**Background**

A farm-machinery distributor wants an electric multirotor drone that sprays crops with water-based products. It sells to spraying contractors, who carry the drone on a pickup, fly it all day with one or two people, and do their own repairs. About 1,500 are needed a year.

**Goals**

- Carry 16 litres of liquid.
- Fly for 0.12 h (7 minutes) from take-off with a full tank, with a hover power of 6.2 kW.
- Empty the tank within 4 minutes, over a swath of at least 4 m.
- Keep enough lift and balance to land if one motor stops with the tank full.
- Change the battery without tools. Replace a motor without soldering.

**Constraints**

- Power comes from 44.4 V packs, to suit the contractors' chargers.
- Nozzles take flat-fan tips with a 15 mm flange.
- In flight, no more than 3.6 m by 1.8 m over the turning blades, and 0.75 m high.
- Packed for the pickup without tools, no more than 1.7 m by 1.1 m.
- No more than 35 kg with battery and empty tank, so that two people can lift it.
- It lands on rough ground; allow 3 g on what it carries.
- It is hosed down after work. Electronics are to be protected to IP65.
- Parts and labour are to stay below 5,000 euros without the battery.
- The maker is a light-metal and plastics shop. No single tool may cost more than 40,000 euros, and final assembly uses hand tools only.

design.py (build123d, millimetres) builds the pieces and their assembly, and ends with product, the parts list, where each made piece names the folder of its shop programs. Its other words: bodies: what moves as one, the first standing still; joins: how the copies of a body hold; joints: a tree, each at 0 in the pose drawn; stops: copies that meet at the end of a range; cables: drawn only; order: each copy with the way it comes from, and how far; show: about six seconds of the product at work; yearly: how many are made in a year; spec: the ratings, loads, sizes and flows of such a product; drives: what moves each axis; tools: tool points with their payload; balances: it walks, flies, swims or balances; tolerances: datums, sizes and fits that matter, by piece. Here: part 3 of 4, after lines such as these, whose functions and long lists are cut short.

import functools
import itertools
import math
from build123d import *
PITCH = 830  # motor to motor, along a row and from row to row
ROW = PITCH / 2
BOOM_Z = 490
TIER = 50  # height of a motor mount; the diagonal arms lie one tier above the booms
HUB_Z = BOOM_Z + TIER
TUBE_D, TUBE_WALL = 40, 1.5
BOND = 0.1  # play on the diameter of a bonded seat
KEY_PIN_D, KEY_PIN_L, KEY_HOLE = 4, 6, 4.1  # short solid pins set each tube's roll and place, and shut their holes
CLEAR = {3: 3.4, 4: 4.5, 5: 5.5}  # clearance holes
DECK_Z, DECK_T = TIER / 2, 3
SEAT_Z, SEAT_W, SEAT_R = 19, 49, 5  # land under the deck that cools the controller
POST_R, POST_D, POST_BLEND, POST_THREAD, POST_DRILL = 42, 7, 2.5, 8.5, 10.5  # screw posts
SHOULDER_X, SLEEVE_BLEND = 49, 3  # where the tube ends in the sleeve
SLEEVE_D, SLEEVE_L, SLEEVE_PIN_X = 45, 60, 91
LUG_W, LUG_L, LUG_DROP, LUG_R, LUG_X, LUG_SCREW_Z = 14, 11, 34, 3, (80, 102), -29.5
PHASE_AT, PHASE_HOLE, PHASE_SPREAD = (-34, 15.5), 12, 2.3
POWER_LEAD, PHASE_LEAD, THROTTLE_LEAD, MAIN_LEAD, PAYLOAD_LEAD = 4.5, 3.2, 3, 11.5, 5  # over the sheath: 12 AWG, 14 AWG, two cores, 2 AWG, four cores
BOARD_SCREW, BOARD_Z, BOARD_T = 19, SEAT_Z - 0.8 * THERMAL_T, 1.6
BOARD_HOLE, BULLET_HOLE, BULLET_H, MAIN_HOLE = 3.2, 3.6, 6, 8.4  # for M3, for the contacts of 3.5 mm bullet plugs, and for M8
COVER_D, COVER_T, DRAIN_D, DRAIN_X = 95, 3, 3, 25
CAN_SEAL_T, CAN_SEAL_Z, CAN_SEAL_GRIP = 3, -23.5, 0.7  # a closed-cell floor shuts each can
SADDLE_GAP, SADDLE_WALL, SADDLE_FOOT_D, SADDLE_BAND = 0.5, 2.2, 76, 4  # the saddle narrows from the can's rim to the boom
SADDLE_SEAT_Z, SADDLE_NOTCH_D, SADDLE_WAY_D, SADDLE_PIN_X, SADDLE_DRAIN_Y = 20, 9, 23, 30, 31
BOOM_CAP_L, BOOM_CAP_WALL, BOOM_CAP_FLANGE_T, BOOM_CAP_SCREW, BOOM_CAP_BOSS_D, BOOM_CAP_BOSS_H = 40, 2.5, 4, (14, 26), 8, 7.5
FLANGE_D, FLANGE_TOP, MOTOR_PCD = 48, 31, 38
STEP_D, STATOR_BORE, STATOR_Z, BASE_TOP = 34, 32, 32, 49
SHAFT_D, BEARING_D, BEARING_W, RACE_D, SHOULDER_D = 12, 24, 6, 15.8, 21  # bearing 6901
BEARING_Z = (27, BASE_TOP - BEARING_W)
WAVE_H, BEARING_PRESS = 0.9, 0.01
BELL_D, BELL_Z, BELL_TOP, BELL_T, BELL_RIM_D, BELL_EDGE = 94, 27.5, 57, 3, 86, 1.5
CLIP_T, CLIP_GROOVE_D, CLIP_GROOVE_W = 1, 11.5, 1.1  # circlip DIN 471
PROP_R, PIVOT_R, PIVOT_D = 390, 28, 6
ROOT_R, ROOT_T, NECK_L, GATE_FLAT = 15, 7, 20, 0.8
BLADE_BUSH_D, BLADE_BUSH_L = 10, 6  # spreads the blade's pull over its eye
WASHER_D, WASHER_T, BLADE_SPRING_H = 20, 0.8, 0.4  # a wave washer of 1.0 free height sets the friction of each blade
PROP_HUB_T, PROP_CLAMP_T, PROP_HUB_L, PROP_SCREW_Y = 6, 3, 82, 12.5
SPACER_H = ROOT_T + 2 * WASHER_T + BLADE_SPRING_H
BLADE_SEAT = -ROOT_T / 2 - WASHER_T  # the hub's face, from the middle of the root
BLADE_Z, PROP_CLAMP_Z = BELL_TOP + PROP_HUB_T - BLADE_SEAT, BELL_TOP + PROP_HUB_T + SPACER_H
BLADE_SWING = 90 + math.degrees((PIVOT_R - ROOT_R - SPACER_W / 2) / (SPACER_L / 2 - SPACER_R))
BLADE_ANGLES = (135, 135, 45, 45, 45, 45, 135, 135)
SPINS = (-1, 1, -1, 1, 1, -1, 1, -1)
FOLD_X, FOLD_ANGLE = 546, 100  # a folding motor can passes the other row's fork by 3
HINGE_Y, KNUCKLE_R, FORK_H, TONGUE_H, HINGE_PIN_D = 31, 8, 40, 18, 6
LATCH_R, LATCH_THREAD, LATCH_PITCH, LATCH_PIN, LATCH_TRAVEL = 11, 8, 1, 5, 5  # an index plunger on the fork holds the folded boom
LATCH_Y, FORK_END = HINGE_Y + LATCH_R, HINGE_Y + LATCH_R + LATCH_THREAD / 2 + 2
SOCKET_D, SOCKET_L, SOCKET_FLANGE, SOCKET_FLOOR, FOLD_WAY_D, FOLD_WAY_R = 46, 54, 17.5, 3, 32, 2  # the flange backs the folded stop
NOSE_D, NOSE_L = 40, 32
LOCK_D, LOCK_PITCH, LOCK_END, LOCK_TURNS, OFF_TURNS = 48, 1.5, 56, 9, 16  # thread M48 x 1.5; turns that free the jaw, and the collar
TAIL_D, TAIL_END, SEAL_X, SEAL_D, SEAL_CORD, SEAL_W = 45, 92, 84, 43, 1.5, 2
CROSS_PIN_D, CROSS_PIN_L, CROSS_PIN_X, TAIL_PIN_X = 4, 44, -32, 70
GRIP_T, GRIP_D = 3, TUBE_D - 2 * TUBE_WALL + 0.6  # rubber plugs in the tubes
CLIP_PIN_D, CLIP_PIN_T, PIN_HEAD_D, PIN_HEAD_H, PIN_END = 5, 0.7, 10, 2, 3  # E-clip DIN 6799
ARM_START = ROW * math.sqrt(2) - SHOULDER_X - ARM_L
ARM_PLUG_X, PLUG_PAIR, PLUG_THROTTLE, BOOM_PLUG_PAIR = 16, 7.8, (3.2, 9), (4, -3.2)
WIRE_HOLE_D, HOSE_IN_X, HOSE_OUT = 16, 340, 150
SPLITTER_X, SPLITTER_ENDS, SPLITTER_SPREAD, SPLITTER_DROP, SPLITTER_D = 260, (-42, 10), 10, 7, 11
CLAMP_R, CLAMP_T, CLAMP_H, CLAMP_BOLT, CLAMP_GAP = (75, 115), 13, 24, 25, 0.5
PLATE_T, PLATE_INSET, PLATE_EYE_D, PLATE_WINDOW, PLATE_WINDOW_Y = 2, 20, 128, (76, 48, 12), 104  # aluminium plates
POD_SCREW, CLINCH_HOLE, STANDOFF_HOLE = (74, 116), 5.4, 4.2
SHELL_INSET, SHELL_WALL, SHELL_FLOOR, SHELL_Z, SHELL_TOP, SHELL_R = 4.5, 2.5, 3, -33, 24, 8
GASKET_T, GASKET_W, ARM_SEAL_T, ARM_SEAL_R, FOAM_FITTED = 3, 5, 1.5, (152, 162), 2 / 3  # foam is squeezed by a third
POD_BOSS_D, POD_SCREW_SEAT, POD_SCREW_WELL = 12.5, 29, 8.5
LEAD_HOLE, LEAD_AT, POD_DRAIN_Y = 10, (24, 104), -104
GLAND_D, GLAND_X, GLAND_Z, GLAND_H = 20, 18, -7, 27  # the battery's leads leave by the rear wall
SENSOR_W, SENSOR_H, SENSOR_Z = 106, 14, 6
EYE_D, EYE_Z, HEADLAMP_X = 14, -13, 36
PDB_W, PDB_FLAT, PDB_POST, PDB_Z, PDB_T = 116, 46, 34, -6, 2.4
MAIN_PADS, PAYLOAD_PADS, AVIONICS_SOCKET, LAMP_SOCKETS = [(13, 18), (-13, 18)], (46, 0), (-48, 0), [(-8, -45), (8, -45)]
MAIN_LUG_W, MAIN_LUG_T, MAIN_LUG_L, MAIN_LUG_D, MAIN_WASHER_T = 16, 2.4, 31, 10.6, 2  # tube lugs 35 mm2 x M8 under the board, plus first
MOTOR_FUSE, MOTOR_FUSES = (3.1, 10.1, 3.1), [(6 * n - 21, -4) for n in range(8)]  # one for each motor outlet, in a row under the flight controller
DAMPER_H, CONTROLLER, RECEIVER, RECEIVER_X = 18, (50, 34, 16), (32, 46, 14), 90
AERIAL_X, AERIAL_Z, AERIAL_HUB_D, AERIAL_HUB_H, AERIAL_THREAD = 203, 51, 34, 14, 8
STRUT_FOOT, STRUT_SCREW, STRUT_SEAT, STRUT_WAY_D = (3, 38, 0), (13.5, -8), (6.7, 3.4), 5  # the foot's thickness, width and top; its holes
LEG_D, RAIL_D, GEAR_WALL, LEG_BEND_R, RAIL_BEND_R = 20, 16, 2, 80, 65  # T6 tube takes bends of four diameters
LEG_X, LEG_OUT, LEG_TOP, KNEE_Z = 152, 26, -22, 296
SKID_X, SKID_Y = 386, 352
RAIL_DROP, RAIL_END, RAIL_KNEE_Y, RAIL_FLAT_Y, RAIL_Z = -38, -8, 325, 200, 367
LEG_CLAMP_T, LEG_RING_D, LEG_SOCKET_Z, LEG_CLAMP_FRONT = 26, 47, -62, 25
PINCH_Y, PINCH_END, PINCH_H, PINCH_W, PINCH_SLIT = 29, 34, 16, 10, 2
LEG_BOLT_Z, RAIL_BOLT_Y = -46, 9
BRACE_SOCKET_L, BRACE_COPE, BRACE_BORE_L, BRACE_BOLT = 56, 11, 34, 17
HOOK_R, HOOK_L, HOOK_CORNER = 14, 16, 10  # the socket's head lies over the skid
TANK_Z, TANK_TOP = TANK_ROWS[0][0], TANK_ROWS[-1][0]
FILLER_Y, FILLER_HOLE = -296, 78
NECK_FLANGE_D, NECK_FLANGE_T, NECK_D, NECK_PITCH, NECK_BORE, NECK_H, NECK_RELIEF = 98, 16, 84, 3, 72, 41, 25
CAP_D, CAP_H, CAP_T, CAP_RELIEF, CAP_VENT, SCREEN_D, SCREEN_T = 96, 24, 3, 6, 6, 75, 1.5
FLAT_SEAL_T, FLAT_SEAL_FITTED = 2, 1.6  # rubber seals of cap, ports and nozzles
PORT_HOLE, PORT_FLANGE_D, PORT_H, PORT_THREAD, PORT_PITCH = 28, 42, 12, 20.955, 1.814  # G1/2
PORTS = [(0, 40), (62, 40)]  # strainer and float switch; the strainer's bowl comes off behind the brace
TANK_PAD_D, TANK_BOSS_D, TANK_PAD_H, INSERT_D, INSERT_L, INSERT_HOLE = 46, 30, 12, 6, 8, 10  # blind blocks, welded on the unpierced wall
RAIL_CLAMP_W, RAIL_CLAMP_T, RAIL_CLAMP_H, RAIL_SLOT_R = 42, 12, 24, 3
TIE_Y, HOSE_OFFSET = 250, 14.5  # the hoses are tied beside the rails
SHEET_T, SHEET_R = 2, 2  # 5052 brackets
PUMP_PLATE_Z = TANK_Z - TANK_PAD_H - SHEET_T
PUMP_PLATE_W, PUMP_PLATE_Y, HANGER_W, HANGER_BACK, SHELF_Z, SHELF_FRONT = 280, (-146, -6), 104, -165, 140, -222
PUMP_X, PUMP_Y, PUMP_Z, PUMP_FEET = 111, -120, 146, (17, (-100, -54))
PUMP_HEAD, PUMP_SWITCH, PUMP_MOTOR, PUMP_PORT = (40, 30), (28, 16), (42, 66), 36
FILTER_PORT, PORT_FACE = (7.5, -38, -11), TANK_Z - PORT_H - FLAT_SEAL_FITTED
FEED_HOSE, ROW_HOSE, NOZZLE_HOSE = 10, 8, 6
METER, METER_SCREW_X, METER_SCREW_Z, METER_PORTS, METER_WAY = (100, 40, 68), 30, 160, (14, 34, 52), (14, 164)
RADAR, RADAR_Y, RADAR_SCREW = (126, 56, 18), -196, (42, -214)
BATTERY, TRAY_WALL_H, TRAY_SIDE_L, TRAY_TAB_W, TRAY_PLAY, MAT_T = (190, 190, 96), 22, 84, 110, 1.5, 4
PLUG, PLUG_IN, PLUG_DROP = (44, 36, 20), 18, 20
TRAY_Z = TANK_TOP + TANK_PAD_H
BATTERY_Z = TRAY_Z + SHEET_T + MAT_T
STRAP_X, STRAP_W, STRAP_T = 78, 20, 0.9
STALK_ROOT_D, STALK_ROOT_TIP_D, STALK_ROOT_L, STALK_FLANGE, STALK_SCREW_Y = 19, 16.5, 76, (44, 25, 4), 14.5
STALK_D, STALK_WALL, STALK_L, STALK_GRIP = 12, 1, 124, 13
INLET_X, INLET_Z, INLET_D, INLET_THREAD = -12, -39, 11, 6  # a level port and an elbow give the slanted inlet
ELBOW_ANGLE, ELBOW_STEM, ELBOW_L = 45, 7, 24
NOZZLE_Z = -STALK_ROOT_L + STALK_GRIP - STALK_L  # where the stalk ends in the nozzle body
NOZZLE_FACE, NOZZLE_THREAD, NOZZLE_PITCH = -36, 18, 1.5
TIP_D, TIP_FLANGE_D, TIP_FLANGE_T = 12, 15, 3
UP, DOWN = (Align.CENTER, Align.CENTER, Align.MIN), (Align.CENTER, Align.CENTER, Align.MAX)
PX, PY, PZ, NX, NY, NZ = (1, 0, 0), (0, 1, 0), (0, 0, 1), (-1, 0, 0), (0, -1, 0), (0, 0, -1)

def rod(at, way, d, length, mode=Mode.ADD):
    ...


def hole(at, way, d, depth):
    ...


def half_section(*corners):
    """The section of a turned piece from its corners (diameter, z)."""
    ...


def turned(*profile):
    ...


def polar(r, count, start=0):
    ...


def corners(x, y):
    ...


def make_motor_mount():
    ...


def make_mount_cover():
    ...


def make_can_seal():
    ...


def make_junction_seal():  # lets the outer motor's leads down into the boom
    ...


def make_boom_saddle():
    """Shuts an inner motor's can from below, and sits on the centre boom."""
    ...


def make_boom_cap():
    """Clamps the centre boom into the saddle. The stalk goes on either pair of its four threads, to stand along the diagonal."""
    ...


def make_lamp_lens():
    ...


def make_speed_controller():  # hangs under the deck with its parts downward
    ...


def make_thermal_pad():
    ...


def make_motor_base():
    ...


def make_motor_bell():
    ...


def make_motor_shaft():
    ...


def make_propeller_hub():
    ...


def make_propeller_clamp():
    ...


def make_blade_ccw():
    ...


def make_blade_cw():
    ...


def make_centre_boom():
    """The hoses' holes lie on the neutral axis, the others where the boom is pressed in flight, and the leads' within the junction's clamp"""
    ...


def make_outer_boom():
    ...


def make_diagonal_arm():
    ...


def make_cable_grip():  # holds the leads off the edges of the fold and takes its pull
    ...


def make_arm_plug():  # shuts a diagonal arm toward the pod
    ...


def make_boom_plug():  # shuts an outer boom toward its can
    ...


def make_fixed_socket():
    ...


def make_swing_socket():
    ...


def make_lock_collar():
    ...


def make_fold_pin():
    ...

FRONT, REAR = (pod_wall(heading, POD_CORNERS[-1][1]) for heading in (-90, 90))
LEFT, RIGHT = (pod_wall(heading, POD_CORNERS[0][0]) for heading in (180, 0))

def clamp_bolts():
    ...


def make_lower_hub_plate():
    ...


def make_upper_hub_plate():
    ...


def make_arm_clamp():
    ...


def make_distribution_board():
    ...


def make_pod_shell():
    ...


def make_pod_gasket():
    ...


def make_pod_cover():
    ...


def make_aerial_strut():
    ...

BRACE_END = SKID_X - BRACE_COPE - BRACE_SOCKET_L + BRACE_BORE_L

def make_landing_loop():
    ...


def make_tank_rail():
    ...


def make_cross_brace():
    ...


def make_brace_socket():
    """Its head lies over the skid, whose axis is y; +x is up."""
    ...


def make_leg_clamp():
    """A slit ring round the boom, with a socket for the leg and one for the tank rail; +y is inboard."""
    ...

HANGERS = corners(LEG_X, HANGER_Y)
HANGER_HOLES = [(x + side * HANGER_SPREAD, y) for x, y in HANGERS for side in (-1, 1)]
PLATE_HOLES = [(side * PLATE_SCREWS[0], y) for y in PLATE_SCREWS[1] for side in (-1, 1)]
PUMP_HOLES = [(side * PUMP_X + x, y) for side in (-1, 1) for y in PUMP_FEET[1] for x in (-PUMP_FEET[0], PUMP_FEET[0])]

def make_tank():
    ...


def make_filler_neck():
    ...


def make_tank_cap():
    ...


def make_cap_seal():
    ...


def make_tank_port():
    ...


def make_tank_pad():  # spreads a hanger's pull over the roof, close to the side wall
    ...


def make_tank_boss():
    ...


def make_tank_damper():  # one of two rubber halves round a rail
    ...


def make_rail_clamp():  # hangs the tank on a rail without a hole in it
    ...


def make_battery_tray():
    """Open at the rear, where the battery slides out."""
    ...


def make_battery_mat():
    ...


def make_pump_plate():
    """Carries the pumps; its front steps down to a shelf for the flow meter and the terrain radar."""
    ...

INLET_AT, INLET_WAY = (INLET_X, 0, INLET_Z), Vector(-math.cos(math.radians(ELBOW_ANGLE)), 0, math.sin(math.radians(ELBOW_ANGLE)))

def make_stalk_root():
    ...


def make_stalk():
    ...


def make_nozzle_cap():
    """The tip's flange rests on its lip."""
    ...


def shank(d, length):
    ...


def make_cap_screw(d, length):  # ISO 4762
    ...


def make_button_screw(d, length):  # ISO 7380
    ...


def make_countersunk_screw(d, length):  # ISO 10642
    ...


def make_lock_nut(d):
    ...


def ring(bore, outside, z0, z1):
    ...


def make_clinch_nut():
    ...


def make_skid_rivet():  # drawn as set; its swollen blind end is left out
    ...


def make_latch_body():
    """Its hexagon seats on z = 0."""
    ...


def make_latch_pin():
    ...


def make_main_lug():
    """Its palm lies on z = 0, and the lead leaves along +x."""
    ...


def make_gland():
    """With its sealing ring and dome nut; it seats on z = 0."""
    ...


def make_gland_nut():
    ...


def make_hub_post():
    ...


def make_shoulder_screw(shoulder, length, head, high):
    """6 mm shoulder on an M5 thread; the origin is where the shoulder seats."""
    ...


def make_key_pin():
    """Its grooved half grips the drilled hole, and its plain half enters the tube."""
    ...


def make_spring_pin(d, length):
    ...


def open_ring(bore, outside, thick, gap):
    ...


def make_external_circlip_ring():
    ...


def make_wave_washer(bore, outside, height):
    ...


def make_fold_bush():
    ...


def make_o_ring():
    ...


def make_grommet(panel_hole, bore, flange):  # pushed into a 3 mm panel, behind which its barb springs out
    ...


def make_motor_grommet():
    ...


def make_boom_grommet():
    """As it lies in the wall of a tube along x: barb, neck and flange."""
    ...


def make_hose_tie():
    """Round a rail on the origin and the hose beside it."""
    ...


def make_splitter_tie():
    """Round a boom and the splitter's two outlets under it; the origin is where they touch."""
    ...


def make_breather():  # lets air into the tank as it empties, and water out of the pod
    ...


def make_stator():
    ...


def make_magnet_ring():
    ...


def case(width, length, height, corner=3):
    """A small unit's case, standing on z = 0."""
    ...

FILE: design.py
def make_motor_fuse():
    with BuildPart() as fuse:
        case(*MOTOR_FUSE, 0.3)
    return fuse.part


def make_flight_controller():
    width, length, height = CONTROLLER
    with BuildPart() as unit:
        with BuildSketch():
            RectangleRounded(PDB_POST * math.sqrt(2) + 10, PDB_POST * math.sqrt(2) + 10, 5, rotation=45)
        extrude(amount=2)
        case(width, length, height, 5)
        chamfer(unit.faces().sort_by(Axis.Z)[-1].edges(), 1.5)
        with Locations([(x, 0, height) for x in range(-16, 17, 8)]):
            Box(3, 24, 3, mode=Mode.SUBTRACT)  # cooling grooves
        with Locations((-width / 2, 0, height / 2), (width / 2, 0, height / 2)):
            Box(4, 22, 6, mode=Mode.SUBTRACT)  # keyed sockets
        with Locations((0, -length / 2, height / 2), (0, length / 2, height / 2)):
            Box(38, 4, 6, mode=Mode.SUBTRACT)
        for x, y in polar(PDB_POST, 4):
            hole((x, y, 0), PZ, CLEAR[3], 2)
    return unit.part


def make_controller_damper():
    return turned(*shank(3, 6), (3, 0), (7, 0), (7, 1.5), (6, DAMPER_H / 2), (7, DAMPER_H - 1.5), (7, DAMPER_H), (3, DAMPER_H), (3, DAMPER_H - 6), (0, DAMPER_H - 6))


def make_receiver():
    with BuildPart() as unit:
        case(*RECEIVER)
        chamfer(unit.faces().sort_by(Axis.Z)[-1].edges(), 1)
        with Locations((-8, 0, RECEIVER[2])):
            Box(5, 22, 4, mode=Mode.SUBTRACT)  # keyed socket
    return unit.part


def make_rtk_aerial():
    return turned((0, -5), (AERIAL_THREAD, -5), (AERIAL_THREAD, 0), (22, 0), (22, 46), (20, 50), (15, 52), (0, 52))


def make_radio_aerial():
    return turned((0, -5), (AERIAL_THREAD, -5), (AERIAL_THREAD, 0), (19, 0), (17, 38), (13, 42), (0, 42))


def make_camera():
    return turned((0, -14), (EYE_D, -14), (EYE_D, 0), (18, 0), (18, 2), (14, 4), (10, 4), (8, 3), (0, 3.6))


def make_headlamp():
    return turned((0, -12), (EYE_D, -12), (EYE_D, 0), (17, 0), (17, 1.5), (12, 3), (0, 3.5))


def make_obstacle_radar():
    with BuildPart() as unit:
        case(SENSOR_W + 4, SENSOR_H + 3, 1.5, 4)
        with Locations((0, 0, -7)):
            Box(SENSOR_W, SENSOR_H, 14)
        fillet(unit.edges().filter_by(Axis.Z).filter_by_position(Axis.Z, -8, -6), 3)
    return unit.part


def make_battery():
    width, length, height = BATTERY
    with BuildPart() as pack:
        case(width, length, height, 6)
        fillet(pack.faces().sort_by(Axis.Z)[-1].edges(), 3)
        with Locations((0, 0, height)):
            Box(100, 60, 24, mode=Mode.SUBTRACT)  # grip recess
            Box(100, 18, 6, align=DOWN)
        with BuildSketch(Plane.XY.offset(22)):  # pull handle at the rear
            with Locations((0, length / 2)):
                RectangleRounded(116, 76, 16)
                RectangleRounded(96, 56, 8, mode=Mode.SUBTRACT)
        extrude(amount=16)
        with Locations((0, length / 2, height - PLUG_DROP)):
            Box(PLUG[0] - 6, 2 * PLUG_IN, PLUG[2] - 4, mode=Mode.SUBTRACT)  # keyed socket
    return pack.part


def make_battery_plug():
    width, length, height = PLUG
    with BuildPart() as plug:
        Box(width - 6.2, PLUG_IN, height - 4.2, align=(Align.CENTER, Align.MAX, Align.CENTER))
        Box(width, length, height, align=(Align.CENTER, Align.MIN, Align.CENTER))
        fillet(plug.edges().filter_by(Axis.Y), 2)
    return plug.part


def make_battery_strap():
    low, high = -STRAP_T - SHEET_T - MAT_T, BATTERY[2] + STRAP_T
    with BuildPart() as strap:
        with BuildSketch(Plane.YZ):
            with Locations((0, (low + high) / 2)):
                RectangleRounded(BATTERY[1] + 2 * STRAP_T, high - low, 3 + STRAP_T)
                RectangleRounded(BATTERY[1], high - low - 2 * STRAP_T, 3, mode=Mode.SUBTRACT)
        extrude(amount=STRAP_W / 2, both=True)
    return strap.part


def push_in_port(at, way, tube, length):
    rod(at, way, tube + 4, length)
    hole(at, way, tube, length)


def make_pump():
    """Origin in the middle of the head; the motor lies behind it, and the foot is on top. The head turns, to suck from either side."""
    (spread, rows), (head, thick), (d, length), top = PUMP_FEET, PUMP_HEAD, PUMP_MOTOR, PUMP_PLATE_Z - PUMP_Z
    with BuildPart() as pump:
        with BuildSketch(Plane.XZ):
            RectangleRounded(head, head, 13)
        extrude(amount=thick / 2, both=True)
        with BuildSketch(Plane.XZ.offset(thick / 2)):  # pressure switch
            with Locations((0, -4)):
                RectangleRounded(PUMP_SWITCH[0], PUMP_SWITCH[0], 6)
        extrude(amount=PUMP_SWITCH[1])
        rod((0, thick / 2, 0), PY, d, length)
        chamfer(pump.edges().sort_by(Axis.Y)[-1], 3)
        with Locations((0, sum(rows) / 2 - PUMP_Y, d / 2 - 2)):
            Box(2 * spread + 12, rows[1] - rows[0] + 12, 5, align=UP)
        for side in (-1, 1):
            rod((side * head / 2, 0, 0), (side, 0, 0), 18, PUMP_PORT - 11 - head / 2)
            push_in_port((side * (PUMP_PORT - 11), 0, 0), (side, 0, 0), FEED_HOSE, 11)
            for y in rows:
                rod((side * spread, y - PUMP_Y, top), NZ, 11, top - d / 2)  # rubber feet
                hole((side * spread, y - PUMP_Y, top), NZ, 4, 10)
    return pump.part


def make_flow_meter():
    """Its back is at y = 0, and its underside 3 above z = 0."""
    width, depth, height = METER
    with BuildPart() as meter:
        with BuildSketch(Plane.XZ):
            with Locations((0, height / 2 + 3)):
                RectangleRounded(width, height, 6)
        extrude(amount=depth)
        chamfer(meter.faces().sort_by(Axis.Y)[0].edges(), 2)
        for side in (-1, 1):
            hole((side * METER_SCREW_X, 0, METER_SCREW_Z - SHELF_Z - SHEET_T), NY, 4, 10)
            for z, tube in zip(METER_PORTS, (FEED_HOSE, ROW_HOSE, ROW_HOSE)):
                push_in_port((side * width / 2, -depth / 2, z), (side, 0, 0), tube, 12)
    return meter.part


def make_terrain_radar():
    with BuildPart() as radar:
        case(*RADAR, 8)
        chamfer(radar.faces().sort_by(Axis.Z)[0].edges(), 3)
        for side in (-1, 1):
            hole((side * RADAR_SCREW[0], RADAR_SCREW[1] - RADAR_Y, RADAR[2]), NZ, 4, 10)
    return radar.part


def make_outlet_filter():
    with BuildPart() as strainer:
        revolve(half_section((14, 12), (PORT_THREAD, 12), (PORT_THREAD, 0), (40, 0), (40, -18), (36, -20), (34, -48), (28, -52), (0, -52), (0, -49), (30, -46), (30, -4), (14, -4)))
        x, y, z = FILTER_PORT
        for side in (-1, 1):
            rod((side * x, y, z), PY, FEED_HOSE + 4, -y - 13)
            hole((side * x, y, z), PY, FEED_HOSE, -y)
    return strainer.part


def make_float_switch():
    return turned((0, 62), (8, 62), (8, 52), (18, 52), (18, 26), (8, 26), (8, 14), (PORT_THREAD, 14), (PORT_THREAD, 0), (30, 0), (30, -8), (14, -8), (12, -18), (0, -18))


def make_filler_screen():
    return turned((NECK_BORE - 4, SCREEN_T), (SCREEN_D, SCREEN_T), (SCREEN_D, 0), (NECK_BORE - 1, 0), (NECK_BORE - 8, -40), (0, -40), (0, -39), (NECK_BORE - 10, -39))


def make_hose_splitter():
    """Push-in Y from 8 mm hose to two of 6; its web bears on z = 0, the inlet points to -x."""
    (inlet, outlet), y, z, fork = SPLITTER_ENDS, SPLITTER_SPREAD, -SPLITTER_DROP, -18
    with BuildPart() as splitter:
        Box(12, 2 * y, 3, align=DOWN)
        rod((fork, -y - 6, z), PY, 13.6, 2 * y + 12)
        rod((inlet, 0, z), PX, 13, fork - inlet)
        for side in (-1, 1):
            rod((fork, side * y, z), PX, SPLITTER_D, outlet - fork)
        hole((fork, -y - 3, z), PY, 8.6, 2 * y + 6)
        hole((inlet, 0, z), PX, 8.1, fork - inlet)
        for side in (-1, 1):
            hole((fork, side * y, z), PX, 6.1, outlet - fork)
    return splitter.part


def make_inlet_fitting():
    """A swivel elbow; its thread points to +x."""
    knee = Vector(-ELBOW_STEM, 0, 0)
    with BuildPart() as fitting:
        with BuildSketch(Plane.YZ):
            RegularPolygon(5, 6, major_radius=False)
        extrude(amount=-2.5)
        rod((0, 0, 0), PX, INLET_THREAD, 5)
        rod((0, 0, 0), NX, 8, ELBOW_STEM)
        with Locations(knee):
            Sphere(4.4)
        with Locations(Plane(knee, z_dir=INLET_WAY)):
            add(turned((0, 0), (8, 0), (11, 7), (11, ELBOW_L - 2.5), (8, ELBOW_L - 2.5), (8, ELBOW_L - 1.5), (10, ELBOW_L - 1.5), (10, ELBOW_L), (6.2, ELBOW_L), (6.2, 7), (0, 7)))
        hole(knee - Vector(1, 0, 0), PX, 3, ELBOW_STEM + 6)
        hole(knee, INLET_WAY, 2.8, ELBOW_L)
    return fitting.part


def make_nozzle_body():
    """The stalk ends at z = 0; the anti-drip valve points to -x."""
    with BuildPart() as body:
        revolve(half_section(
            (STALK_D + BOND, STALK_GRIP), (17, STALK_GRIP), (19, 0), (19, NOZZLE_FACE + 12), (NOZZLE_THREAD, NOZZLE_FACE + 12), (NOZZLE_THREAD, NOZZLE_FACE),
            (8, NOZZLE_FACE), (8, 0), (STALK_D + BOND, 0)))
        rod((-6, 0, -4), NX, 18, 12)
        rod((-18, 0, -4), NX, 30, 13)  # diaphragm cap
        rod((-31, 0, -4), NX, 16, 11)  # spring dome
        chamfer(body.edges().sort_by(Axis.X)[0], 2)
    return body.part


def make_nozzle_tip():
    with BuildPart() as tip:
        revolve(half_section((6, TIP_FLANGE_T), (TIP_FLANGE_D, TIP_FLANGE_T), (TIP_FLANGE_D, 0), (TIP_D, 0), (TIP_D, -9), (8, -12), (1.1, -12), (1.1, -9), (6, -7)))
        with Locations((0, 0, -12)):
            Box(1.4, TIP_D, 3, mode=Mode.SUBTRACT)  # fan slot
    return tip.part


# ---------------------------------------------------------------- places
def facing(at, way=PZ):
    return Location(Plane(at, z_dir=way))


def within(frames, *spots):
    return [frame * spot for frame in frames for spot in spots]


def each(places, piece):
    return [place * piece for place in places]


# Motor units 1 to 4 are the front row from left to right, 5 to 8 the rear row.
OUTER, INNER = (0, 3, 4, 7), (1, 2, 5, 6)
HEADINGS = (180, 225, 315, 0, 180, 135, 45, 0)
UNITS = [Pos((k % 4 - 1.5) * PITCH, (k // 4 - 0.5) * PITCH, HUB_Z if k in INNER else BOOM_Z) * Rot(Z=HEADINGS[k]) for k in range(8)]
ROTORS = [Pos(unit.position) * Rot(Z=angle) for unit, angle in zip(UNITS, BLADE_ANGLES)]
PIVOTS = [Rot(Z=a) * Pos(PIVOT_R, 0, BLADE_Z) for a in (0, 180)]
COVERS = [UNITS[k] * Pos(0, 0, -TIER / 2 - COVER_T) for k in OUTER]
STALKS = [unit * Pos(0, 0, -1.5 * TIER) if k in INNER else COVERS[OUTER.index(k)] for k, unit in enumerate(UNITS)]  # under a boom cap, or a cover
NOZZLES = within(STALKS, Pos(0, 0, NOZZLE_Z))
TIPS = [nozzle * Pos(0, 0, NOZZLE_FACE - FLAT_SEAL_FITTED - TIP_FLANGE_T) * Rot(Z=90 - heading) for nozzle, heading in zip(NOZZLES, HEADINGS)]  # every fan is set across the flight
# Corners: front left, front right, rear left, rear right.
SIDES = corners(1, 1)
FOLDS = [Location(Plane((sx * FOLD_X, sy * ROW, BOOM_Z), x_dir=(sx, 0, 0), z_dir=(0, 0, -sx * sy))) for sx, sy in SIDES]
HINGES = [Pos(sx * FOLD_X, sy * (ROW - HINGE_Y), BOOM_Z) for sx, sy in SIDES]
LATCHES = [Pos(sx * FOLD_X, sy * (ROW - LATCH_Y), BOOM_Z + FORK_H / 2) for sx, sy in SIDES]
TAILS = [Pos(sx * (FOLD_X + TAIL_PIN_X), sy * ROW, BOOM_Z) for sx, sy in SIDES]
JUNCTIONS = [Pos(sx * ROW, sy * ROW, BOOM_Z) * Rot(Z=90 - 90 * sx) for sx, sy in SIDES]  # x outboard
ALONG, ACROSS = Rot(Y=90), Location(Plane.YZ)
ARMS = [Pos(0, 0, HUB_Z) * Rot(Z=HEADINGS[k]) for k in INNER]
HUB = Pos(0, 0, HUB_Z)
LEG_CLAMPS = [Pos(sx * LEG_X, sy * ROW, BOOM_Z) * Rot(Z=90 + 90 * sy) for sx, sy in SIDES]
FLANKS = [Rot(Z=180), Rot(Z=0)]
SPLITTERS = [Pos(sx * SPLITTER_X, sy * ROW, BOOM_Z - TUBE_D / 2) * Rot(Z=90 - 90 * sx) for sx, sy in SIDES]
FILLER = Pos(0, FILLER_Y, TANK_TOP)
CAP_Z, SQUEEZE = NECK_H + FLAT_SEAL_FITTED, (FLAT_SEAL_T - FLAT_SEAL_FITTED) / 2
RAIL_RISE = (BOOM_Z + RAIL_DROP - RAIL_Z) / (RAIL_KNEE_Y - RAIL_FLAT_Y)
TIE_Z = RAIL_Z + (TIE_Y - RAIL_FLAT_Y) * RAIL_RISE
GRIP_X = -SOCKET_FLOOR - GRIP_T / 2
SLEEVE_PIN_Z, CLAMP_PIN_Z = (SLEEVE_D - KEY_PIN_L) / 2, CLAMP_H - KEY_PIN_L / 2
LUGS = [HUB * Location(Plane((x, y, PDB_Z), x_dir=PY, z_dir=NZ)) for x, y in MAIN_PADS]
GLANDS = [HUB * REAR * facing((0, side * GLAND_X, GLAND_Z), PX) for side in (-1, 1)]
EYES = [HUB * FRONT * facing((0, y, EYE_Z), PX) for y in (-HEADLAMP_X, 0, HEADLAMP_X)]
POD_SEATS = [HUB * facing((x, y, side * POD_SCREW_SEAT), (0, 0, side)) for side in (-1, 1) for x, y in corners(*POD_SCREW)]  # in the shell, then in the cover
SENSOR = HUB * FRONT * Pos(0, 0, SENSOR_Z) * ACROSS
STRUT_SCREWS = [HUB * wall * facing((0, side * STRUT_SCREW[0], STRUT_SCREW[1]), PX) for wall in (LEFT, RIGHT) for side in (-1, 1)]
PLUG_Z = BATTERY_Z + BATTERY[2] - PLUG_DROP
PDB_TOP = PDB_Z + PDB_T
CLAMP_TOP = CLAMP_H + PLATE_T

if __name__ == "__main__":
    lens, short_screw, pod_screw, junction_screw = make_lamp_lens(), make_button_screw(4, 10), make_button_screw(4, 12), make_cap_screw(4, 12)
    receiver, nut = make_receiver(), make_lock_nut(4)

    key_pin_places = [*within(UNITS, Pos(-SLEEVE_PIN_X, 0, SLEEVE_PIN_Z)), *within(TAILS, Pos(0, 0, SLEEVE_PIN_Z), Pos(0, 0, -SLEEVE_PIN_Z)),
                      *within(JUNCTIONS, Pos(-SADDLE_PIN_X, 0, CLAMP_PIN_Z)), *within(ARMS, Pos(CLAMP_R[0], 0, CLAMP_PIN_Z))]
    assembly = Compound(children=[
        # landing gear
        *each(FLANKS, make_landing_loop()),  # Landing loop
        *each([Pos(s * LEG_X, 0, 0) for s in (-1, 1)], make_tank_rail()),  # Tank rail
        Pos(0, 0, 0) * make_cross_brace(),  # Cross brace-1
        *each(within(FLANKS, Pos(SKID_X, 0, LEG_D / 2) * Rot(Y=-90)), make_brace_socket()),  # Brace socket
        *each(within(FLANKS, Pos(SKID_X, 0, LEG_D / 2 + HOOK_R)), make_skid_rivet()),  # Skid rivet
        *each(within(FLANKS, facing((BRACE_END - BRACE_BOLT, -LEG_D / 2, LEG_D / 2), NY)), make_button_screw(4, 25)),  # Brace bolt
        *each(within(FLANKS, facing((BRACE_END - BRACE_BOLT, LEG_D / 2, LEG_D / 2), PY)), nut),  # Brace nut
        *each(LEG_CLAMPS, make_leg_clamp()),  # Leg clamp
        *each(within(LEG_CLAMPS, *[facing((LEG_CLAMP_T / 2, y, z), PX) for y, z in ((-LEG_OUT, LEG_BOLT_Z), (RAIL_BOLT_Y, RAIL_DROP))]), make_button_screw(4, 35)),  # Leg bolt
        *each(within(LEG_CLAMPS, *[facing((-LEG_CLAMP_T / 2, y, z), NX) for y, z in ((-LEG_OUT, LEG_BOLT_Z), (RAIL_BOLT_Y, RAIL_DROP))]), nut),  # Leg nut
        *each(within(LEG_CLAMPS, Pos(0, PINCH_Y, PINCH_H / 2)), make_cap_screw(4, 16)),  # Pinch screw
        # booms and folds
        *each([Pos(0, s * ROW, BOOM_Z) * Rot(Z=90 + 90 * s) for s in (-1, 1)], make_centre_boom()),  # Centre boom
        *each([Pos(sx * (FOLD_X + NOSE_L + SOCKET_FLOOR), sy * ROW, BOOM_Z) * Rot(Z=90 - 90 * sx) for sx, sy in SIDES], make_outer_boom()),  # Outer boom
        *each(within(ARMS, Pos(ARM_START, 0, 0)), make_diagonal_arm()),  # Diagonal arm
        *each(JUNCTIONS, make_boom_saddle()),  # Boom saddle
        *each(within(JUNCTIONS, *[facing((x, y, SADDLE_SEAT_Z), NZ) for x, y in polar(POST_R, 4, 45)]), junction_screw),  # Saddle screw
        *each(JUNCTIONS, make_boom_cap()),  # Boom cap
        *each(within(JUNCTIONS, *[facing((x, y, -SADDLE_GAP / 2 - BOOM_CAP_FLANGE_T), NZ) for x, y in corners(*BOOM_CAP_SCREW)]), junction_screw),  # Cap screw
        *each(key_pin_places, make_key_pin()),  # Key pin
        *each(within(ARMS, Pos(ARM_START + ARM_PLUG_X, 0, 0) * ACROSS), make_arm_plug()),  # Arm plug
        *each(within([UNITS[k] for k in OUTER], Pos(-SHOULDER_X - ARM_PLUG_X - GRIP_T, 0, 0) * ACROSS), make_boom_plug()),  # Boom plug
        *each([Location(Plane((sx * (FOLD_X + GRIP_X) + sy * GRIP_T / 2, sy * ROW, BOOM_Z), (0, -sy, 0), (-sy, 0, 0))) for sx, sy in SIDES], make_cable_grip()),  # Cable grip
        *each([Pos(sx * x, sy * ROW, BOOM_Z) * Rot(X=turn) for sx, sy in SIDES for x, turn in ((ROW, 0), (HOSE_IN_X, -90 * sy), (1.5 * PITCH - HOSE_OUT, 180))], make_boom_grommet()),  # Boom grommet
        *each(FOLDS, make_fixed_socket()),  # Fixed socket
        *each(FOLDS, make_swing_socket()),  # Swing socket
        *each(within(FOLDS, ALONG), make_lock_collar()),  # Lock collar
        *each(within(FOLDS, Pos(SEAL_X, 0, 0) * ALONG), make_o_ring()),  # Collar O-ring
        *each(within(FOLDS, Pos(CROSS_PIN_X, 0, 0)), make_spring_pin(CROSS_PIN_D, CROSS_PIN_L)),  # Cross pin
        *each(within(HINGES, Pos(0, 0, TONGUE_H / 2), Rot(X=180) * Pos(0, 0, TONGUE_H / 2)), make_fold_bush()),  # Fold bush
        *each(within(HINGES, Pos(0, 0, FORK_H / 2)), make_fold_pin()),  # Fold pin
        *each(within(HINGES, Pos(0, 0, -FORK_H / 2 - 0.15 - CLIP_PIN_T)), open_ring(CLIP_PIN_D, 11, CLIP_PIN_T, 4.1)),  # Fold pin clip
        *each(LATCHES, make_latch_body()),  # Latch body
        *each(LATCHES, make_latch_pin()),  # Latch pin
        # motor units
        *each(UNITS, make_motor_mount()),  # Motor mount
        *each(within(UNITS, *[facing((-x, LUG_W / 2, LUG_SCREW_Z), PY) for x in LUG_X]), make_cap_screw(4, 16)),  # Sleeve screw
        *each([UNITS[3], UNITS[7]], lens),  # Green lens
        *each([UNITS[0], UNITS[4]], lens),  # Red lens
        *each([UNITS[k] for k in INNER], lens),  # White lens
        *each(within(UNITS, Pos(*PHASE_AT, DECK_Z)), make_motor_grommet()),  # Motor grommet
        *each(within(UNITS, Pos(0, 0, BOARD_Z)), make_thermal_pad()),  # Thermal pad
        *each(within(UNITS, Pos(0, 0, BOARD_Z) * Rot(X=180)), make_speed_controller()),  # Speed controller
        *each(within(UNITS, *[facing((x, y, BOARD_Z - BOARD_T), NZ) for x, y in corners(BOARD_SCREW, BOARD_SCREW)]), make_button_screw(3, 8)),  # Board screw
        *each(UNITS, make_motor_base()),  # Motor base
        *each(within(UNITS, *[facing((x, y, SEAT_Z), NZ) for x, y in polar(MOTOR_PCD / 2, 4)]), make_countersunk_screw(4, 12)),  # Motor screw
        *each(UNITS, make_stator()),  # Motor stator
        *each(within(UNITS, *[Pos(0, 0, z) for z in BEARING_Z]), ring(RACE_D + 0.5, BEARING_D, 0, BEARING_W)),  # Bearing outer ring
        *each(within(ROTORS, *[Pos(0, 0, z) for z in BEARING_Z]), ring(SHAFT_D, RACE_D, 0, BEARING_W)),  # Bearing inner ring
        *each(ROTORS, make_motor_bell()),  # Motor bell
        *each(ROTORS, make_magnet_ring()),  # Magnet ring
        *each(ROTORS, make_motor_shaft()),  # Motor shaft
        *each(within(ROTORS, Pos(0, 0, BASE_TOP)), make_wave_washer(12.8, 15.6, WAVE_H)),  # Wave washer
        *each(within(ROTORS, Pos(0, 0, BEARING_Z[0] - CLIP_T)), make_external_circlip_ring()),  # Shaft circlip
        # propellers
        *each(within(ROTORS, Pos(0, 0, BELL_TOP)), make_propeller_hub()),  # Propeller hub
        *each(within(ROTORS, Pos(0, 0, PROP_CLAMP_Z)), make_propeller_clamp()),  # Propeller clamp
        *each(within(ROTORS, *[Pos(0, s * PROP_SCREW_Y, PROP_CLAMP_Z + PROP_CLAMP_T) for s in (-1, 1)]), make_button_screw(4, 25)),  # Propeller screw
        *each(within([r for r, spin in zip(ROTORS, SPINS) if spin > 0], *PIVOTS), make_blade_ccw()),  # Blade CCW
        *each(within([r for r, spin in zip(ROTORS, SPINS) if spin < 0], *PIVOTS), make_blade_cw()),  # Blade CW
        *each(within(ROTORS, *PIVOTS), ring(PIVOT_D + 0.02, BLADE_BUSH_D, -BLADE_BUSH_L / 2, BLADE_BUSH_L / 2)),  # Blade bush
        *each(within(within(ROTORS, *PIVOTS), Pos(0, 0, BLADE_SEAT), Pos(0, 0, ROOT_T / 2)), ring(PIVOT_D + 0.2, WASHER_D, 0, WASHER_T)),  # Friction washer
        *each(within(within(ROTORS, *PIVOTS), Pos(0, 0, -BLADE_SEAT)), make_wave_washer(PIVOT_D + 0.3, 11, BLADE_SPRING_H)),  # Blade spring
        *each(within(within(ROTORS, *PIVOTS), Pos(0, 0, BLADE_SEAT)), make_shoulder_screw(SPACER_H + PROP_CLAMP_T, PROP_HUB_T - 1, 11, 2.5)),  # Blade screw
        # covers and nozzles
        *each(within([UNITS[k] for k in OUTER], Pos(0, 0, CAN_SEAL_Z)), make_can_seal()),  # Can seal
        *each(within(JUNCTIONS, Pos(0, 0, TIER + CAN_SEAL_Z)), make_junction_seal()),  # Junction seal
        *each(COVERS, make_mount_cover()),  # Mount cover
        *each(within(COVERS, *[facing((x, y, 0), NZ) for x, y in polar(POST_R, 4)]), short_screw),  # Cover screw
        *each(STALKS, make_stalk_root()),  # Stalk root
        *each(within(STALKS, *[facing((0, s * STALK_SCREW_Y, -STALK_FLANGE[2]), NZ) for s in (-1, 1)]), make_button_screw(3, 8)),  # Stalk screw
        *each(within(STALKS, Pos(INLET_AT)), make_inlet_fitting()),  # Inlet fitting
        *each(NOZZLES, make_stalk()),  # Stalk
        *each(NOZZLES, make_nozzle_body()),  # Nozzle body
        *each(within(TIPS, Pos(0, 0, TIP_FLANGE_T - SQUEEZE)), ring(8, TIP_FLANGE_D, 0, FLAT_SEAL_T)),  # Nozzle gasket
        *each(TIPS, make_nozzle_tip()),  # Nozzle tip
        *each(TIPS, make_nozzle_cap()),  # Nozzle cap
        *each(SPLITTERS, make_hose_splitter()),  # Hose splitter
        *each(within(SPLITTERS, ACROSS), make_splitter_tie()),  # Splitter tie
        # hub
        HUB * Pos(0, 0, -CLAMP_TOP) * make_lower_hub_plate(),  # Lower hub plate-1
        HUB * Pos(0, 0, CLAMP_H) * make_upper_hub_plate(),  # Upper hub plate-1
        *each(within(ARMS, *[Pos(r, 0, 0) * Rot(X=a) for r in CLAMP_R for a in (180, 0)]), make_arm_clamp()),  # Arm clamp
        *each([HUB * Pos(x, y, CLAMP_TOP) for x, y in clamp_bolts()], make_cap_screw(4, 55)),  # Clamp bolt
        *each([HUB * facing((x, y, -CLAMP_TOP), NZ) for x, y in clamp_bolts()], make_clinch_nut()),  # Clinch nut
        *each([HUB * Pos(x, y, -CLAMP_H) for x, y in corners(*POD_SCREW)], make_hub_post()),  # Hub post
        *each([HUB * Pos(x, y, -CLAMP_TOP) for x, y in polar(PDB_POST, 4)], ring(3, STANDOFF_HOLE, 0, PDB_Z + CLAMP_TOP)),  # Board standoff
        HUB * Pos(0, 0, PDB_Z) * make_distribution_board(),  # Distribution board-1
        *each([HUB * Pos(x, y, PDB_TOP) for x, y in MOTOR_FUSES], make_motor_fuse()),  # Motor fuse
        *each(LUGS, make_main_lug()),  # Main lug
        *each(within(LUGS, Pos(0, 0, MAIN_LUG_T)), make_button_screw(8, 20)),  # Main bolt
        *each([HUB * Pos(x, y, PDB_TOP) for x, y in MAIN_PADS], ring(MAIN_HOLE, 18, 0, MAIN_WASHER_T)),  # Main washer
        *each([HUB * Pos(x, y, PDB_TOP + MAIN_WASHER_T) for x, y in MAIN_PADS], make_lock_nut(8)),  # Main nut
        *each([HUB * Pos(x, y, PDB_TOP) for x, y in polar(PDB_POST, 4)], make_controller_damper()),  # Controller damper
        HUB * Pos(0, 0, PDB_TOP + DAMPER_H) * make_flight_controller(),  # Flight controller-1
        *each([HUB * Pos(x, y, PDB_TOP + DAMPER_H + 2) for x, y in polar(PDB_POST, 4)], make_button_screw(3, 6)),  # Controller screw
        HUB * FLANKS[0] * Pos(RECEIVER_X, 0, -CLAMP_H) * receiver,  # Radio receiver-1
        HUB * FLANKS[1] * Pos(RECEIVER_X, 0, -CLAMP_H) * receiver,  # RTK receiver-1
        # pod
        HUB * make_pod_shell(),  # Pod shell-1
        HUB * Pos(0, 0, SHELL_TOP) * make_pod_gasket(),  # Pod gasket-1
        *each(within(ARMS, ALONG), ring(TUBE_D, TUBE_D + 2 * ARM_SEAL_T, *ARM_SEAL_R)),  # Arm seal
        HUB * make_pod_cover(),  # Pod cover-1
        *each(POD_SEATS, ring(4.1, 7.2, 0, 1)),  # Sealing washer
        *each(within(POD_SEATS, Pos(0, 0, 1)), pod_screw),  # Pod screw
        HUB * Pos(*LEAD_AT, SHELL_Z + SHELL_FLOOR) * make_grommet(LEAD_HOLE, PAYLOAD_LEAD, 15),  # Pod grommet-1
        *each(GLANDS, make_gland()),  # Lead gland
        *each(within(GLANDS, Rot(X=180) * Pos(0, 0, SHELL_WALL)), make_gland_nut()),  # Gland nut
        EYES[1] * make_camera(),  # Camera-1
        *each(EYES[::2], make_headlamp()),  # Headlamp
        SENSOR * make_obstacle_radar(),  # Obstacle radar-1
        *each(within([HUB], *FLANKS), make_aerial_strut()),  # Aerial strut
        *each(within(STRUT_SCREWS, Pos(0, 0, STRUT_SEAT[1])), make_countersunk_screw(3, 12)),  # Strut screw
        *each(within(STRUT_SCREWS, Rot(X=180) * Pos(0, 0, SHELL_WALL)), make_lock_nut(3)),  # Strut nut
        *each(within(within([HUB], *FLANKS), *[facing((AERIAL_X, 0, AERIAL_Z + s * AERIAL_HUB_H / 2), (0, 0, s)) for s in (1, -1)]), ring(AERIAL_THREAD, AERIAL_THREAD + 1, -5, 0)),  # Aerial insert
        *each(within(within([HUB], *FLANKS), Pos(AERIAL_X, 0, AERIAL_Z + AERIAL_HUB_H / 2)), make_rtk_aerial()),  # RTK aerial
        *each(within(within([HUB], *FLANKS), facing((AERIAL_X, 0, AERIAL_Z - AERIAL_HUB_H / 2), NZ)), make_radio_aerial()),  # Radio aerial
        # tank
        Pos(0, 0, 0) * make_tank(),  # Tank-1
        FILLER * make_filler_neck(),  # Filler neck-1
        FILLER * Pos(0, 0, NECK_H - SCREEN_T) * make_filler_screen(),  # Filler screen-1
        FILLER * Pos(0, 0, NECK_H - SQUEEZE) * make_cap_seal(),  # Cap seal-1
        FILLER * Pos(0, 0, CAP_Z) * make_tank_cap(),  # Tank cap-1
        *each([FILLER * Pos(0, 0, CAP_Z + CAP_T), HUB * Pos(0, POD_DRAIN_Y, SHELL_Z + SHELL_FLOOR)], make_breather()),  # Breather
        *each([Pos(x, y, TANK_Z) for x, y in PORTS], make_tank_port()),  # Tank port
        *each([Pos(x, y, PORT_FACE - SQUEEZE) for x, y in PORTS], ring(21, 30, 0, FLAT_SEAL_T)),  # Port gasket
        Pos(*PORTS[0], PORT_FACE) * make_outlet_filter(),  # Outlet filter-1
        Pos(*PORTS[1], PORT_FACE) * make_float_switch(),  # Float switch-1
        *each([Pos(x, y, TANK_TOP) for x, y in HANGERS], make_tank_pad()),  # Tank pad
        *each([facing((x, y, TANK_Z), NZ) for x, y in PLATE_HOLES], make_tank_boss()),  # Tank boss
        *each([Pos(x, y, TRAY_Z) for x, y in HANGER_HOLES] + [facing((x, y, TANK_Z - TANK_PAD_H), NZ) for x, y in PLATE_HOLES], ring(5, INSERT_D, -INSERT_L, 0)),  # Tank insert
        *each(within([Pos(x, y, RAIL_Z) for x, y in HANGERS], Rot(X=180), Rot(X=0)), make_tank_damper()),  # Tank damper
        *each([Pos(x, y, TRAY_Z + SHEET_T) for x, y in HANGERS], make_rail_clamp()),  # Rail clamp
        *each([Pos(x, y, TRAY_Z + SHEET_T + RAIL_CLAMP_H) for x, y in HANGER_HOLES], make_cap_screw(5, 35)),  # Hanger screw
        *each([Location(Plane((sx * LEG_X, sy * TIE_Y, TIE_Z), (sx, 0, 0), (0, sy, RAIL_RISE))) for sx, sy in SIDES], make_hose_tie()),  # Hose tie
        Pos(0, 0, 0) * make_pump_plate(),  # Pump plate-1
        *each([facing((x, y, PUMP_PLATE_Z), NZ) for x, y in PLATE_HOLES], make_button_screw(5, 10)),  # Plate screw
        *each([Pos(s * PUMP_X, PUMP_Y, PUMP_Z) for s in (-1, 1)], make_pump()),  # Pump
        *each([Pos(x, y, PUMP_PLATE_Z + SHEET_T) for x, y in PUMP_HOLES], short_screw),  # Pump screw
        Pos(0, HANGER_BACK, SHELF_Z + SHEET_T) * make_flow_meter(),  # Flow meter-1
        *each([facing((s * METER_SCREW_X, HANGER_BACK + SHEET_T, METER_SCREW_Z), PY) for s in (-1, 1)], short_screw),  # Meter screw
        Pos(0, RADAR_Y, SHELF_Z - RADAR[2]) * make_terrain_radar(),  # Terrain radar-1
        *each([Pos(s * RADAR_SCREW[0], RADAR_SCREW[1], SHELF_Z + SHEET_T) for s in (-1, 1)], short_screw),  # Radar screw
        # battery
        Pos(0, 0, TRAY_Z) * make_battery_tray(),  # Battery tray-1
        Pos(0, 0, TRAY_Z + SHEET_T) * make_battery_mat(),  # Battery mat-1
        Pos(0, 0, BATTERY_Z) * make_battery(),  # Battery-1
        *each([Pos(s * STRAP_X, 0, BATTERY_Z) for s in (-1, 1)], make_battery_strap()),  # Battery strap
        Pos(0, BATTERY[1] / 2, PLUG_Z) * make_battery_plug(),  # Battery plug-1
    ])


# ---------------------------------------------------------------- copies, bodies and joints
CORNER_NAMES = ("front left", "front right", "rear left", "rear right")
BOOMS, COLLARS, FOLD_JOINTS, LOCKS, PLUNGERS = ([f"{corner} {what}" for corner in CORNER_NAMES] for what in ("boom", "collar", "fold", "lock", "latch"))
CARRIERS = [BOOMS[OUTER.index(k)] if k in OUTER else "frame" for k in range(8)]
LENSES = dict(zip((3, 7, 0, 4) + INNER, ["Green lens-1", "Green lens-2", "Red lens-1", "Red lens-2"] + [f"White lens-{n}" for n in range(1, 5)]))
TUBES = [f"Outer boom-{OUTER.index(k) + 1}" if k in OUTER else f"Diagonal arm-{INNER.index(k) + 1}" for k in range(8)]


def of(name, k=0, count=1):
    """The copies of a piece that belong to unit or corner k."""
    return [f"{name}-{k * count + n + 1}" for n in range(count)]


def one(name, k):
    return f"{name}-{k + 1}"


def blades(k):
    return of("Blade CCW" if SPINS[k] > 0 else "Blade CW", SPINS[:k].count(SPINS[k]), 2)


def under_can(k):
    """What shuts a can from below, and its screws."""
    if k in OUTER:
        return [one("Mount cover", OUTER.index(k)), *of("Cover screw", OUTER.index(k), 4)]
    return [one("Boom saddle", INNER.index(k)), *of("Saddle screw", INNER.index(k), 4)]


def can_seal(k):
    return one("Can seal", OUTER.index(k)) if k in OUTER else one("Junction seal", INNER.index(k))


def key_pins(j):
    """Of the swing socket's tail, of the saddle, and of the upper inner arm clamp."""
    return of("Key pin", 4 + j, 2), one("Key pin", 16 + j), one("Key pin", 20 + j)


def unit_copies(k):
    singles = ("Motor mount", "Motor grommet", "Thermal pad", "Speed controller", "Motor base", "Motor stator", "Stalk root", "Inlet fitting",
               "Stalk", "Nozzle body", "Nozzle gasket", "Nozzle tip", "Nozzle cap", "Key pin")
    several = {"Sleeve screw": 2, "Board screw": 4, "Motor screw": 4, "Bearing outer ring": 2, "Stalk screw": 2}
    return [one(name, k) for name in singles] + [LENSES[k], can_seal(k)] + under_can(k) + [c for name, count in several.items() for c in of(name, k, count)]


def rotor_copies(k):
    singles = ("Motor bell", "Magnet ring", "Motor shaft", "Wave washer", "Shaft circlip", "Propeller hub", "Propeller clamp")
    several = {"Bearing inner ring": 2, "Propeller screw": 2, "Friction washer": 4, "Blade spring": 2, "Blade screw": 2}
    return [one(name, k) for name in singles] + [c for name, count in several.items() for c in of(name, k, count)]


def xyz(place):
    return [round(v, 3) for v in (place.position if isinstance(place, Location) else place)]


def way(frame, direction):
    return [round(v, 4) for v in ((frame * Pos(direction)).position - frame.position).normalized()]


def blades_folded(j):
    """The outer rotor's turn and its blades' swings that lay both blades back along the boom."""
    k = OUTER[j]
    across = (90 - BLADE_ANGLES[k] + 90) % 180 - 90
    inboard = HEADINGS[k] + 180
    first = (inboard - BLADE_ANGLES[k] - across + 180) % 360 - 180
    return {f"rotor {k + 1}": across * SPINS[k], f"blade {k + 1}a": first, f"blade {k + 1}b": -first}


BODIES = {"frame": ["Lower hub plate-1"], "tank cap": ["Tank cap-1", "Cap seal-1", "Breather-1"]}
JOINTS = [{"name": "filler cap", "type": "screw", "on": "frame", "moves": "tank cap", "at": xyz(FILLER), "axis": PZ, "pitch": NECK_PITCH, "range": [0, 7 * 360], "comes_out": True}]
STOPS, DRIVES, JOINS = [], [], []
for j, (sx, sy) in enumerate(SIDES):
    fixed, swing, collar = one("Fixed socket", j), one("Swing socket", j), one("Lock collar", j)
    centre_boom, (tail_pins, saddle_pin, arm_pin) = one("Centre boom", j // 2), key_pins(j)
    BODIES[BOOMS[j]] = [one("Outer boom", j), swing, *tail_pins, one("Boom plug", j), one("Collar O-ring", j), *of("Fold bush", j, 2), of("Boom grommet", j, 3)[2], *unit_copies(OUTER[j])]
    BODIES[COLLARS[j]], BODIES[PLUNGERS[j]] = [collar], [one("Latch pin", j)]
    # The collar holds the boom in line. Folded, the latch's sprung pin drops into the tongue; it is pulled to fold and to unfold.
    JOINTS += [{"name": FOLD_JOINTS[j], "type": "hinge", "on": "frame", "moves": BOOMS[j], "at": xyz(HINGES[j]), "axis": [0, 0, -sx * sy], "range": [0, FOLD_ANGLE],
                "after": {LOCKS[j]: LOCK_TURNS * 360, PLUNGERS[j]: LATCH_TRAVEL, **blades_folded(j)}, "holds_by": [collar, fixed]},
               {"name": PLUNGERS[j], "type": "slide", "on": "frame", "moves": PLUNGERS[j], "at": xyz(LATCHES[j]), "axis": PZ, "range": [0, LATCH_TRAVEL],
                "holds_by": [one("Latch body", j), one("Latch pin", j)]},
               {"name": LOCKS[j], "type": "screw", "on": BOOMS[j], "moves": COLLARS[j], "at": xyz(FOLDS[j]), "axis": [sx, 0, 0], "pitch": LOCK_PITCH,
                "range": [0, OFF_TURNS * 360], "comes_out": True}]
    STOPS += [{"joint": FOLD_JOINTS[j], "at": angle, "between": [swing, fixed]} for angle in (0, FOLD_ANGLE)]
    JOINS += [[one("Hose tie", j), one("Tank rail", j % 2), "tie"], [one("Arm seal", j), "Pod shell-1", "glue"], [one("Cable grip", j), centre_boom, "press"],
              [fixed, centre_boom, "glue"], [one("Cross pin", j), fixed, "press"], [swing, one("Outer boom", j), "glue"], *[[pin, swing, "press"] for pin in tail_pins],
              [saddle_pin, one("Boom saddle", j), "press"], [arm_pin, of("Arm clamp", j, 4)[1], "press"], *[[one("Splitter tie", j), tied, "tie"] for tied in (centre_boom, one("Hose splitter", j))],
              [one("Arm plug", j), one("Diagonal arm", j), "press"], [one("Boom plug", j), one("Outer boom", j), "press"],
              *[[bush, swing, "press"] for bush in of("Fold bush", j, 2)], [one("Leg clamp", j), centre_boom, "clamp"],
              *[[one(half, j), centre_boom, "clamp"] for half in ("Boom saddle", "Boom cap")], *[[half, one("Diagonal arm", j), "clamp"] for half in of("Arm clamp", j, 4)]]
for k in range(8):
    rotor = f"rotor {k + 1}"
    BODIES[rotor] = rotor_copies(k)
    JOINTS.append({"name": rotor, "type": "hinge", "on": CARRIERS[k], "moves": rotor, "at": xyz(ROTORS[k]), "axis": [0, 0, SPINS[k]]})
    DRIVES.append({"joint": rotor, "by": [one("Motor stator", k), one("Magnet ring", k)], "rated": 2.3, "peak": 3.5, "speed": 3800 * 6})
    for n, (letter, wing) in enumerate(zip("ab", blades(k))):
        name = f"blade {k + 1}{letter}"
        BODIES[name] = [wing, of("Blade bush", k, 2)[n]]
        JOINS.append([of("Blade bush", k, 2)[n], wing, "press"])
        JOINTS.append({"name": name, "type": "hinge", "on": rotor, "moves": name, "at": xyz(ROTORS[k] * PIVOTS[n]), "axis": PZ,
                       "range": [-round(BLADE_SWING, 1), round(BLADE_SWING, 1)], "holds_by": [of("Friction washer", k, 4)[2 * n], wing]})
        STOPS += [{"joint": name, "at": side * round(BLADE_SWING, 1), "between": [wing, one("Propeller hub", k)]} for side in (-1, 1)]
    mount, base, bell, shaft = (one(name, k) for name in ("Motor mount", "Motor base", "Motor bell", "Motor shaft"))
    # The outer rings also get retaining compound; the inner rings are a push fit, so that the wave washer can preload them
    JOINS += [[mount, TUBES[k], "clamp"], [one("Key pin", k), mount, "press"], [can_seal(k), mount, "press"], [one("Motor grommet", k), mount, "press"],
              [LENSES[k], mount, "glue"], [one("Motor stator", k), base, "glue"], [one("Magnet ring", k), bell, "glue"], [shaft, bell, "press"],
              *[[race, base, "press"] for race in of("Bearing outer ring", k, 2)], *[[race, shaft, "press"] for race in of("Bearing inner ring", k, 2)],
              [one("Stalk", k), one("Stalk root", k), "glue"], [one("Nozzle body", k), one("Stalk", k), "glue"]]
# Bushes, spring pins, grooved pins and clinch nuts are sold oversize and drawn as fitted; the neck, the ports, the pads and the bosses are spin-welded
# Inserts are melted in, the motor fuses are soldered, the receivers sit on foam tape, and the plug holds by its sprung contacts
# Camera, radar, headlamps, strut feet with their leads, and the tubes' ends in the cans with their key pins are bedded in elastic sealant; the straps close by hook and loop
JOINS += [*[[nut, "Lower hub plate-1", "press"] for nut in of("Clinch nut", 0, 16) + of("Board standoff", 0, 4)],
          *[[unit, "Lower hub plate-1", "glue"] for unit in ("Radio receiver-1", "RTK receiver-1")],
          *[[fuse, "Distribution board-1", "glue"] for fuse in of("Motor fuse", 0, 8)],
          *[[unit, "Pod shell-1", "glue"] for unit in ("Camera-1", "Obstacle radar-1", "Pod gasket-1", *of("Headlamp", 0, 2))],
          *[[insert, one("Aerial strut", n), "press"] for n in (0, 1) for insert in of("Aerial insert", n, 2)],
          *[[fitting, "Tank-1", "weld"] for fitting in ("Filler neck-1", *of("Tank port", 0, 2), *of("Tank pad", 0, 4), *of("Tank boss", 0, 4))],
          *[[insert, one("Tank pad", n), "press"] for n in range(4) for insert in of("Tank insert", n, 2)], *[[one("Tank insert", 8 + n), one("Tank boss", n), "press"] for n in range(4)],
          *[[one("Skid rivet", n), one(name, n), "crimp"] for n in (0, 1) for name in ("Brace socket", "Landing loop")],
          ["Battery mat-1", "Battery tray-1", "glue"], *[[strap, "Battery-1", "tie"] for strap in of("Battery strap", 0, 2)],
          ["Battery plug-1", "Battery-1", "press"], ["Filler screen-1", "Filler neck-1", "rests"]]


# ---------------------------------------------------------------- cables and hoses
SLACK_R, SLACK_LEAD = 13.5, 110
FOLD_SLEEVE = 17  # braided nylon round the leads and the hose, stiff enough to push them back as the fold shuts
HOSE, INLET_MOUTH = "white plastic", Vector(INLET_X - ELBOW_STEM, 0, INLET_Z) + INLET_WAY * ELBOW_L

def through(body, frame, *stations, hand=1):
    """Stations (point, direction) in a frame; hand = -1 mirrors its y."""
    return [[body, xyz(frame * Pos(x, hand * y, z)), way(frame, (u, hand * v, w))] for (x, y, z), (u, v, w) in stations]


def cable(d, finish, *runs):
    return {"d": d, "finish": finish, "through": [station for run in runs for station in run]}
